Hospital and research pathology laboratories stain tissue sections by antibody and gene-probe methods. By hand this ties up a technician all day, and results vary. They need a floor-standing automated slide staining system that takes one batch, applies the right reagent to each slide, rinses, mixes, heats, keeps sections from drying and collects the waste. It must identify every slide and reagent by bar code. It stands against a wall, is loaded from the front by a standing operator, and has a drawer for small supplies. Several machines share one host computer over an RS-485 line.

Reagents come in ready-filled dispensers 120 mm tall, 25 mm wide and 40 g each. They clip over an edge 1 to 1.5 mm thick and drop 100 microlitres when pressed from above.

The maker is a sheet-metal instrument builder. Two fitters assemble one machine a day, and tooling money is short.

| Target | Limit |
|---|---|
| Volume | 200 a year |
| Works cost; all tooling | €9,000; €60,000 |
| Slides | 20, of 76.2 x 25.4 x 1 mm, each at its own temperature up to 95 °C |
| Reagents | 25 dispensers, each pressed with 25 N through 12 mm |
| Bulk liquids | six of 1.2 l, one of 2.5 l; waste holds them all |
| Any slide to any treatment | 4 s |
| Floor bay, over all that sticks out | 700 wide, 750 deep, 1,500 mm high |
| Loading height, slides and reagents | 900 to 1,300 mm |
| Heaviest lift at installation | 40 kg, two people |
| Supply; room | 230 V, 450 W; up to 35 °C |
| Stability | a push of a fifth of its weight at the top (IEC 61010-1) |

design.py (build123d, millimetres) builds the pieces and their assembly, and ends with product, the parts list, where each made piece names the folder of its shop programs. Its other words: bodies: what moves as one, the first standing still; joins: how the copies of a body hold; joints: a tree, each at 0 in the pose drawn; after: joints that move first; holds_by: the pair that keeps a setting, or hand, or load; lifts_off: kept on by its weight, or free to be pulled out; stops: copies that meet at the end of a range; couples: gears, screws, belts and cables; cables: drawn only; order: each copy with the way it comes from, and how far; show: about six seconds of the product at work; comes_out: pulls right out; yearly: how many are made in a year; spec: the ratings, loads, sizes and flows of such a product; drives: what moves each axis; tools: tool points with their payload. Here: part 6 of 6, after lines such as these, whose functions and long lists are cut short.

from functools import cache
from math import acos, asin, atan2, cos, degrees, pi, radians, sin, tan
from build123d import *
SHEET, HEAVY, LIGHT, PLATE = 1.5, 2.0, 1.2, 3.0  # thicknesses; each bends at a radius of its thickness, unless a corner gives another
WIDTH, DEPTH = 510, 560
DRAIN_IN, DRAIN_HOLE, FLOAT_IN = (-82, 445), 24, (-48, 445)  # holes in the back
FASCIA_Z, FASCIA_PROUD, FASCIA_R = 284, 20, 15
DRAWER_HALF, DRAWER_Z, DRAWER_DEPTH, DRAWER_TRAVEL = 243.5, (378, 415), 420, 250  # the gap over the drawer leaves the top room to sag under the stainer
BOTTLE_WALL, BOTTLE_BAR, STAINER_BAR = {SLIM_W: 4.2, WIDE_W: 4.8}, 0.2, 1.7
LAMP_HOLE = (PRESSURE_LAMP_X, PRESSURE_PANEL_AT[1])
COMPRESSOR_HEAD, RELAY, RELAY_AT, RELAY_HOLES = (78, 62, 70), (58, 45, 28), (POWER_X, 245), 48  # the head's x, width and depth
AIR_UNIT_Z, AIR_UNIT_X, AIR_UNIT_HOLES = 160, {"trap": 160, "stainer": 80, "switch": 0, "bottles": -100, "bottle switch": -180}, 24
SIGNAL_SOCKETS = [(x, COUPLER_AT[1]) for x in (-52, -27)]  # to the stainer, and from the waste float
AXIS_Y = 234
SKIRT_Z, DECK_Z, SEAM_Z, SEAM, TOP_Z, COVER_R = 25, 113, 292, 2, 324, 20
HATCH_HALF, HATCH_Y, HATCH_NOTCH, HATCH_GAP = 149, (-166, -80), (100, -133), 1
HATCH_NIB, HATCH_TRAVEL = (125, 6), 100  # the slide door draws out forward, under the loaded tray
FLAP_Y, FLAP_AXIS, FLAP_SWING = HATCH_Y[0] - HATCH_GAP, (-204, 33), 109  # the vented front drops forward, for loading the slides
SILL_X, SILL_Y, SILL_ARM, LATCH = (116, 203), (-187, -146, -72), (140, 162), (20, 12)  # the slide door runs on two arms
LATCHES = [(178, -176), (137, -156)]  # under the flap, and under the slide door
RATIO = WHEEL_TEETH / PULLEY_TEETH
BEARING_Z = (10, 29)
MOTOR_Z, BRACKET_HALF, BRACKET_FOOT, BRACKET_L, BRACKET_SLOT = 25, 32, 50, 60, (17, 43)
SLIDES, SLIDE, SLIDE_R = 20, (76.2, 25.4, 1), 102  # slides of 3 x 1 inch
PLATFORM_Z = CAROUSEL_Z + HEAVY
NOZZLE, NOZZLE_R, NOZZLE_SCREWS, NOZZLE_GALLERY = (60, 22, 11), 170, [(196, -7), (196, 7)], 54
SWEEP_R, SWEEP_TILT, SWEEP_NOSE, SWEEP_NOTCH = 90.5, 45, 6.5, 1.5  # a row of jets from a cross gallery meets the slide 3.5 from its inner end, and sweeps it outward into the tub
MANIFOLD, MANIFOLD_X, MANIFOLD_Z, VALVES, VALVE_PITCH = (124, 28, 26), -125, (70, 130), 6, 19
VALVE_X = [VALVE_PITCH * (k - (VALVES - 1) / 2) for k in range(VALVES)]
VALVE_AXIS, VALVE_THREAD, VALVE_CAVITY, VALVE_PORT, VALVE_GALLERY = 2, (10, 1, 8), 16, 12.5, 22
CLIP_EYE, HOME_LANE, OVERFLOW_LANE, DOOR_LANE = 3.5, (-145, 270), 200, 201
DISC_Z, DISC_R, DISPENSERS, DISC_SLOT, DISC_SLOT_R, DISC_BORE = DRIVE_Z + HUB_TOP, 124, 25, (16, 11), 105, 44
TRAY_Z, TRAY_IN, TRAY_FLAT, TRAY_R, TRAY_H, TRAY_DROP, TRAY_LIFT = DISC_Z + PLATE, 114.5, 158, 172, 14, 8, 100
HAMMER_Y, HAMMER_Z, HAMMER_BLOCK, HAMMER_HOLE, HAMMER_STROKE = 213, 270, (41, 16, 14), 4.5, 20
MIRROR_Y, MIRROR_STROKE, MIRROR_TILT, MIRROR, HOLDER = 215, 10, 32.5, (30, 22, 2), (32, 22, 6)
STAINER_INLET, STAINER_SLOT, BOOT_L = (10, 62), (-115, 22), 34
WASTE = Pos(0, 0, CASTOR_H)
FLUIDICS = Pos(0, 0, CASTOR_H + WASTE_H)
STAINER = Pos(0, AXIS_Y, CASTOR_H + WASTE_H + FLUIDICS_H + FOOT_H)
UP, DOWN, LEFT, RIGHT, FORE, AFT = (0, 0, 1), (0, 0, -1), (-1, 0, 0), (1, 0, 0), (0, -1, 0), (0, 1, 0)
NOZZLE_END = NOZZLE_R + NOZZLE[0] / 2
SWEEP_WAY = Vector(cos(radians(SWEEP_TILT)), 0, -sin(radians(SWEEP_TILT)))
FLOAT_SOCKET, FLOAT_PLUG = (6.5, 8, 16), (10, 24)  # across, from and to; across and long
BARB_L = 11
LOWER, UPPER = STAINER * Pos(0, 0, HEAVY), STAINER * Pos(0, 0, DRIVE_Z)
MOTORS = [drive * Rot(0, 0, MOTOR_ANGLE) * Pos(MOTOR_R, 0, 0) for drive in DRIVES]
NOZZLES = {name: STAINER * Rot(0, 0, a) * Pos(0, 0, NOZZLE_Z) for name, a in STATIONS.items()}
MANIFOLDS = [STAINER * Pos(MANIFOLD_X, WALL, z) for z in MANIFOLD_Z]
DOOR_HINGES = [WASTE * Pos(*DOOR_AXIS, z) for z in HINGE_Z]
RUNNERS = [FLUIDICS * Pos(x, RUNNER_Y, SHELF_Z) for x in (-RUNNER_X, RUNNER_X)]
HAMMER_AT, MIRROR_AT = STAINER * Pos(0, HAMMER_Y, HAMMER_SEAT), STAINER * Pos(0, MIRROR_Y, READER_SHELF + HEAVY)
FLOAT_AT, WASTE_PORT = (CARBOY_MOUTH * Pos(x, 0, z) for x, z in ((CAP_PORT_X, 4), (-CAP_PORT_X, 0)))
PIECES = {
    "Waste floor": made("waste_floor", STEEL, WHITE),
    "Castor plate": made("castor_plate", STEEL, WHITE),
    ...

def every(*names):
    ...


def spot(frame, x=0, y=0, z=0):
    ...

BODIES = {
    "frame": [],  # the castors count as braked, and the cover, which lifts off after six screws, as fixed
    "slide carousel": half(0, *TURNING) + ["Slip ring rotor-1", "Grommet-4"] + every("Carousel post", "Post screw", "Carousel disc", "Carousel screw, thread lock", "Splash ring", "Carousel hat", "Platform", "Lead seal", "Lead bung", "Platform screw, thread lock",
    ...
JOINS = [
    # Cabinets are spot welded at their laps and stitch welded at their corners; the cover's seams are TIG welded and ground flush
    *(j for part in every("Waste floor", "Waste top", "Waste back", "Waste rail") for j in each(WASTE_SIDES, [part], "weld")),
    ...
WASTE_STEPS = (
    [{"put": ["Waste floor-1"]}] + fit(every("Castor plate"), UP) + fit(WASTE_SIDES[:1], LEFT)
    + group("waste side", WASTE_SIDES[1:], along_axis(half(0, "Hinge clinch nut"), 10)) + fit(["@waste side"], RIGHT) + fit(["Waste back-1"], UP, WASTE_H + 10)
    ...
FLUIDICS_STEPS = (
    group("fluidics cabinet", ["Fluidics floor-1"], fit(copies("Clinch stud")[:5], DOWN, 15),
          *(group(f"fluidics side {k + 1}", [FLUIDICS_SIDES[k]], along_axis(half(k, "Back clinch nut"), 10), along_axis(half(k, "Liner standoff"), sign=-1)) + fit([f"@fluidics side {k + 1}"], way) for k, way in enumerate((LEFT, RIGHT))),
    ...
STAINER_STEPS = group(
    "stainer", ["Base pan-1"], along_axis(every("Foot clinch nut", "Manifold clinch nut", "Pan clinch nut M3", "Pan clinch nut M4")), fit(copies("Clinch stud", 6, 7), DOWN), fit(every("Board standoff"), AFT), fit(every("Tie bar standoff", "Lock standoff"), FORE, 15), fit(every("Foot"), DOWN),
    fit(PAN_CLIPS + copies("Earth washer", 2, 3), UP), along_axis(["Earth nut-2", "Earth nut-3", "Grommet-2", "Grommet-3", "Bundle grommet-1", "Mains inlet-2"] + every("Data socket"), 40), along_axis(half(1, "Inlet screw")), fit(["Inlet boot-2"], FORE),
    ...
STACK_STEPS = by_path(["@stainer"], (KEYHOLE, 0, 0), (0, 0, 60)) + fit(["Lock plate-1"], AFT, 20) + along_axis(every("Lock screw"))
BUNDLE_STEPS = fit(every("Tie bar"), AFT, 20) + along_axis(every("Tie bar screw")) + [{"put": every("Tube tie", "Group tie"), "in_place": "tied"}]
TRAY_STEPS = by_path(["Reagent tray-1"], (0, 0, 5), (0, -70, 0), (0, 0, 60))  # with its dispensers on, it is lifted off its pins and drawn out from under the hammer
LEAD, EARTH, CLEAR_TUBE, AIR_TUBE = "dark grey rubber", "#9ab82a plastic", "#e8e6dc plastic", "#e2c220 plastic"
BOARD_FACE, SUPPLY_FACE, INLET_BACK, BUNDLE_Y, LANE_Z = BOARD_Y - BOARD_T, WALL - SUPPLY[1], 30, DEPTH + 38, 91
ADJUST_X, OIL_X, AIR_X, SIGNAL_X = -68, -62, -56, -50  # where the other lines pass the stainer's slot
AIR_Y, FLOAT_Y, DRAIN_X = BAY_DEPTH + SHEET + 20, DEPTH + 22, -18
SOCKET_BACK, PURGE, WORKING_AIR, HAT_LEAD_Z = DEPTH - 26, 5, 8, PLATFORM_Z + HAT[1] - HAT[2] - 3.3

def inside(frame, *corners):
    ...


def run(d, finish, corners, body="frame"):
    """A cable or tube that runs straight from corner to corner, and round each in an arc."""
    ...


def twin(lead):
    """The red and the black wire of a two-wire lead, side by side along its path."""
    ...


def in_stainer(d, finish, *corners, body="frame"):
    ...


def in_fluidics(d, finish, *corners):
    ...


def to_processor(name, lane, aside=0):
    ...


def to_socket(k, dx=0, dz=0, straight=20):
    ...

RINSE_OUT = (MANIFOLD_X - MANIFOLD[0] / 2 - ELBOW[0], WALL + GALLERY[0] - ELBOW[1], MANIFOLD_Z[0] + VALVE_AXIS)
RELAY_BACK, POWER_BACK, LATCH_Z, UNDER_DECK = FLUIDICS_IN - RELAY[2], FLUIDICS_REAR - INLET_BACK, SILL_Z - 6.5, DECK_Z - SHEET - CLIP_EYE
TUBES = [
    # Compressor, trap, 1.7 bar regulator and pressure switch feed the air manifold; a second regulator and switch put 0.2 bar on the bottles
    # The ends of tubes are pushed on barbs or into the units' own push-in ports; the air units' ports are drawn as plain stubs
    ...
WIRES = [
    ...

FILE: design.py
    *twin(in_stainer(3, LEAD, (LATCHES[1][0] + LATCH[0] / 2, LATCHES[1][1], LATCH_Z), (LATCHES[0][0] - 4, LATCHES[1][1], LATCH_Z), (LATCHES[0][0] - 4, LATCHES[0][1] + LATCH[1] / 2, LATCH_Z))),
    *twin(in_stainer(3, LEAD, *[(LATCHES[0][0] + 4, LATCHES[0][1] + y, LATCH_Z) for y in (LATCH[1] / 2, 25)], *[(DOOR_LANE, y, UNDER_DECK) for y in (-132, 208)],
                     (DOOR_LANE, 208, 270), (DOOR_LANE, 296, 270), (DOOR_LANE, 296, 155), *to_processor("door", 296))),
    # In the fluidics module, switches, lamp and relay end at one socket, whose cable runs with the tubes; the waste float plugs in beside it
    *twin(in_fluidics(3, LEAD, *[(x, AIR_Y, AIR_UNIT_Z + z) for x, z in ((AIR_UNIT_X["bottle switch"], 20), (AIR_UNIT_X["bottle switch"], 72), (AIR_UNIT_X["switch"] - 10, 72), (AIR_UNIT_X["switch"] - 10, 20))])),
    *twin(in_fluidics(3, LEAD, (AIR_UNIT_X["switch"], AIR_Y, AIR_UNIT_Z + 20), (AIR_UNIT_X["switch"], AIR_Y, 228), (AIR_UNIT_X["switch"], 400, 228), *to_socket(0, -4, -4))),
    *twin(in_fluidics(3, LEAD, (LAMP_HOLE[0], SHEET + 5 - FASCIA_PROUD, LAMP_HOLE[1]), (LAMP_HOLE[0], 300, LAMP_HOLE[1]), (LAMP_HOLE[0], 330, 352), (SIGNAL_X, 470, 352), *to_socket(0, -4, 4))),
    *twin(in_fluidics(3, LEAD, (RELAY_AT[0] - 15, RELAY_BACK, RELAY_AT[1] + 15), (RELAY_AT[0] - 15, 505, RELAY_AT[1] + 15), (RELAY_AT[0] - 60, 505, 280), *to_socket(0, 4, -4, 29))),
    *twin(in_fluidics(3, LEAD, *to_socket(1, 4, 4, 15)[::-1], *to_socket(0, 4, 4, 15))),
    run(4.5, LEAD, inside(FLUIDICS, *[(SIGNAL_SOCKETS[0][0], y, SIGNAL_SOCKETS[0][1]) for y in (DEPTH - 12, BUNDLE_Y - 8)])
        + inside(STAINER, *[(x, y, STAINER_SLOT[1]) for x, y in ((SIGNAL_X, BUNDLE_Y - 8 - AXIS_Y), (SIGNAL_X, 292), (to_processor("cabinets", 0)[0][0], 292))], *to_processor("cabinets", 292))),
    *twin(run(3, LEAD, inside(FLOAT_AT, *[(0, 0, FLOAT_SOCKET[1] + FLOAT_PLUG[1] + z) for z in (0, 25)], (10, 120, 10)) + inside(WASTE, (FLOAT_IN[0], 480, FLOAT_IN[1]), (FLOAT_IN[0], FLOAT_Y, FLOAT_IN[1]))
        + inside(FLUIDICS, *[(SIGNAL_SOCKETS[1][0], y, SIGNAL_SOCKETS[1][1]) for y in (FLOAT_Y, DEPTH - 12)]))),
]

FLOWS = [
    *({"of": fluid, "bar": BOTTLE_BAR, "bore": 1.5, "in": spot(MANIFOLDS[0], VALVE_X[k], VALVE_PORT - MANIFOLD[1], 1 - MANIFOLD[2] / 2 - BARB_L), "out": spot(STAINER * Pos(*RINSE_OUT), y=1)} for fluid, k in (("water", 0), ("air", PURGE))),
    *({"of": fluid, "bar": bar, "bore": 0.4, "in": spot(NOZZLES[name], NOZZLE_END + BARB_L - 1, 0, NOZZLE[2] / 2), "out": spot(NOZZLES[name] * Pos(SWEEP_R, 0, NOZZLE[2] / 2), *(SWEEP_WAY * (SWEEP_NOSE - 0.5)))}
      for fluid, bar, name in (("water", BOTTLE_BAR, "rinse"), ("air", STAINER_BAR, "knife"))),
]

product = {
    "name": "Automated slide stainer",
    "yearly": 200,
    "pieces": PIECES,
    "bodies": BODIES,
    "joins": JOINS,
    "joints": [
        {"name": "slide carousel", "type": "hinge", "on": "frame", "moves": "slide carousel", "at": spot(LOWER, z=sum(BEARING_Z) / 2), "axis": UP},
        {"name": "slide motor", "type": "hinge", "on": "frame", "moves": "slide motor", "at": spot(MOTORS[0], z=MOTOR_Z), "axis": UP},
        {"name": "reagent carousel", "type": "hinge", "on": "frame", "moves": "reagent carousel", "at": spot(UPPER, z=sum(BEARING_Z) / 2), "axis": UP},
        {"name": "reagent motor", "type": "hinge", "on": "frame", "moves": "reagent motor", "at": spot(MOTORS[1], z=MOTOR_Z), "axis": UP},
        {"name": "hammer", "type": "slide", "on": "frame", "moves": "hammer", "at": spot(HAMMER_AT), "axis": DOWN, "range": [0, HAMMER_STROKE]},
        {"name": "mirror", "type": "slide", "on": "frame", "moves": "mirror", "at": spot(MIRROR_AT), "axis": DOWN, "range": [0, MIRROR_STROKE]},  # a spring inside its cylinder lifts it; it is not drawn
        {"name": "tray", "type": "slide", "on": "reagent carousel", "moves": "tray", "at": spot(STAINER, z=TRAY_Z), "axis": UP, "range": [0, TRAY_LIFT], "lifts_off": True, "comes_out": True},  # five magnets hold it as well as its weight
        {"name": "front flap", "type": "hinge", "on": "frame", "moves": "front flap", "at": spot(STAINER, 0, *FLAP_AXIS), "axis": RIGHT, "range": [0, FLAP_SWING], "holds_by": "hand"},
        {"name": "slide door", "type": "slide", "on": "frame", "moves": "slide door", "at": spot(STAINER, 0, HATCH_Y[1], DECK_Z), "axis": FORE, "range": [0, HATCH_TRAVEL], "after": {"front flap": FLAP_SWING}, "lifts_off": True, "comes_out": True},
        {"name": "drawer", "type": "slide", "on": "frame", "moves": "drawer", "at": spot(RUNNERS[0]), "axis": FORE, "range": [0, DRAWER_TRAVEL]},
        {"name": "waste door", "type": "hinge", "on": "frame", "moves": "waste door", "at": spot(DOOR_HINGES[0]), "axis": UP, "range": [0, 110]},
    ],
    "stops": [
        {"joint": "front flap", "at": 0, "between": ["Front flap-1", "Door sill-1"]},
        {"joint": "front flap", "at": FLAP_SWING, "between": ["Front flap-1", "Base pan-1"]},
        {"joint": "slide door", "at": 0, "between": ["Slide door-1", "Deck-1"]},
        {"joint": "waste door", "at": 0, "between": ["Strike-1", "Door catch-1"]},
        {"joint": "hammer", "at": HAMMER_STROKE, "between": ["Hammer piston-1", "Hammer cylinder-1"]},
        {"joint": "mirror", "at": MIRROR_STROKE, "between": ["Mirror piston-1", "Mirror cylinder-1"]},
    ],
    "couples": [{"follows": f"{name} motor", "drive": f"{name} carousel", "between": [f"Motor pulley-{k}", f"Belt wheel-{k}"], "belt": f"Belt-{k}"} for k, name in ((1, "slide"), (2, "reagent"))],
    "drives": [
        {"joint": "slide carousel", "by": ["Motor stator-1", "Motor rotor-1"], "rated": 0.35 * RATIO, "peak": 0.49 * RATIO, "speed": 60},
        {"joint": "reagent carousel", "by": ["Motor stator-2", "Motor rotor-2"], "rated": 0.35 * RATIO, "peak": 0.49 * RATIO, "speed": 90},
        {"joint": "hammer", "by": ["Hammer cylinder-1", "Hammer piston-1"], "rated": 30, "peak": 34, "speed": 60},
        {"joint": "mirror", "by": ["Mirror cylinder-1", "Mirror piston-1"], "rated": 10, "peak": 15, "speed": 50},
    ],
    "tools": [
        {"on": "Carousel disc-1", "at": spot(STAINER, z=PLATFORM_Z), "payload_kg": 0.1},
        {"on": "Reagent disc-1", "at": spot(STAINER, z=TRAY_Z), "payload_kg": 1.0},
    ],
    # Supply rails; a lead drawn as one cable carries all its cores, and the plugs at its ends are left out
    #   230 V, 2 A: the stainer's inlet, with switch and fuses in line, by brown, blue and earth wires to the power module
    #   230 V, 1 A: the fluidics module's inlet, with switch and fuses, by one cord to the fan and one through the solid-state relay to the compressor
    #   24 V, 14.6 A: the power module, by two red leads to the processor board (fuse 10 A) and the valve board (fuse 2 A)
    #   24 V, 6.7 A: the processor board's relay, through the slip ring with an RS-485 pair, to the heater board
    #   5 V, 1 A: a converter on the processor board, for logic, sensors, reader and key board; the other two boards make their own
    # Loads and sensors, each by a lead of its own to a keyed plug; pressure switches, float switch, pressure lamp and compressor relay share one
    #   slide and reagent motors: a TMC2226 each, set to 1.35 A rms, on the processor board; they have no brake or encoder
    #   hammer (two valves), mirror, knife, mixers, six liquid valves and two pinch valves: a MOSFET and flyback diode each, on the valve board
    #   the hammer's lift valve is normally open, so the hammer rises when the current fails; a carousel turns only while its upper reed switch is shut
    #   compressor: on only during a run, by an output of the processor board; what the stainer doesn't take leaves by the bypass valve at 2 bar
    #   tower fan, 0.13 A: a fused outlet of the processor board; it blows dry air in, which leaves by the top vents and forward past the splash guard
    #   20 heaters of 0.33 A and their sensors: a MOSFET and a multiplexer input each, on the heater board
    #   two home switches, two reed switches, overflow sensor, the two pressure switches in series, float switch and button: inputs of the processor board
    #   bar code reader, lamps and host sockets: its serial port, outputs and RS-485 line
    #   flap and slide door switches, in series: the enable pins of both motor drivers; with either open the carousels stop, and turn by hand; there is no stop button
    "cables": TUBES + WIRES,
    "order": WASTE_STEPS + FLUIDICS_STEPS + STAINER_STEPS + STACK_STEPS + BUNDLE_STEPS + TRAY_STEPS,
    "show": [
        {"move": {"mirror": MIRROR_STROKE, "slide carousel": -2 * 360 / SLIDES}, "seconds": 0.8},
        {"move": {"mirror": 0, "reagent carousel": 7 * 360 / DISPENSERS}, "seconds": 1.3},
        {"move": {"hammer": HAMMER_STROKE}, "seconds": 0.4},
        {"move": {"hammer": 0}, "seconds": 0.4},
        {"move": {"slide carousel": -5 * 360 / SLIDES, "reagent carousel": 13 * 360 / DISPENSERS}, "seconds": 1.2},
        {"move": {"hammer": HAMMER_STROKE}, "seconds": 0.4},
        {"move": {"hammer": 0}, "seconds": 0.4},
        {"move": {"front flap": FLAP_SWING, "waste door": 100, "drawer": 180}, "seconds": 1.0},
        {"move": {"slide door": 70}, "seconds": 0.4},
        {"move": {"slide door": 0}, "seconds": 0.4},
        {"move": {"front flap": 0, "waste door": 0, "drawer": 0}, "seconds": 1.0},
    ],
    "spec": {"grams": 82000, "volts": 230, "watts": 450, "hot": {copy: 100 for copy in every("Foil heater")}, "ambient": 35, "flows": FLOWS,
             "loads": [{"in": copy, "bar": BOTTLE_BAR} for copy in ("Slim bottle-1", "Wide bottle-1")] + [{"in": "Manifold-2", "bar": STAINER_BAR}]},
}
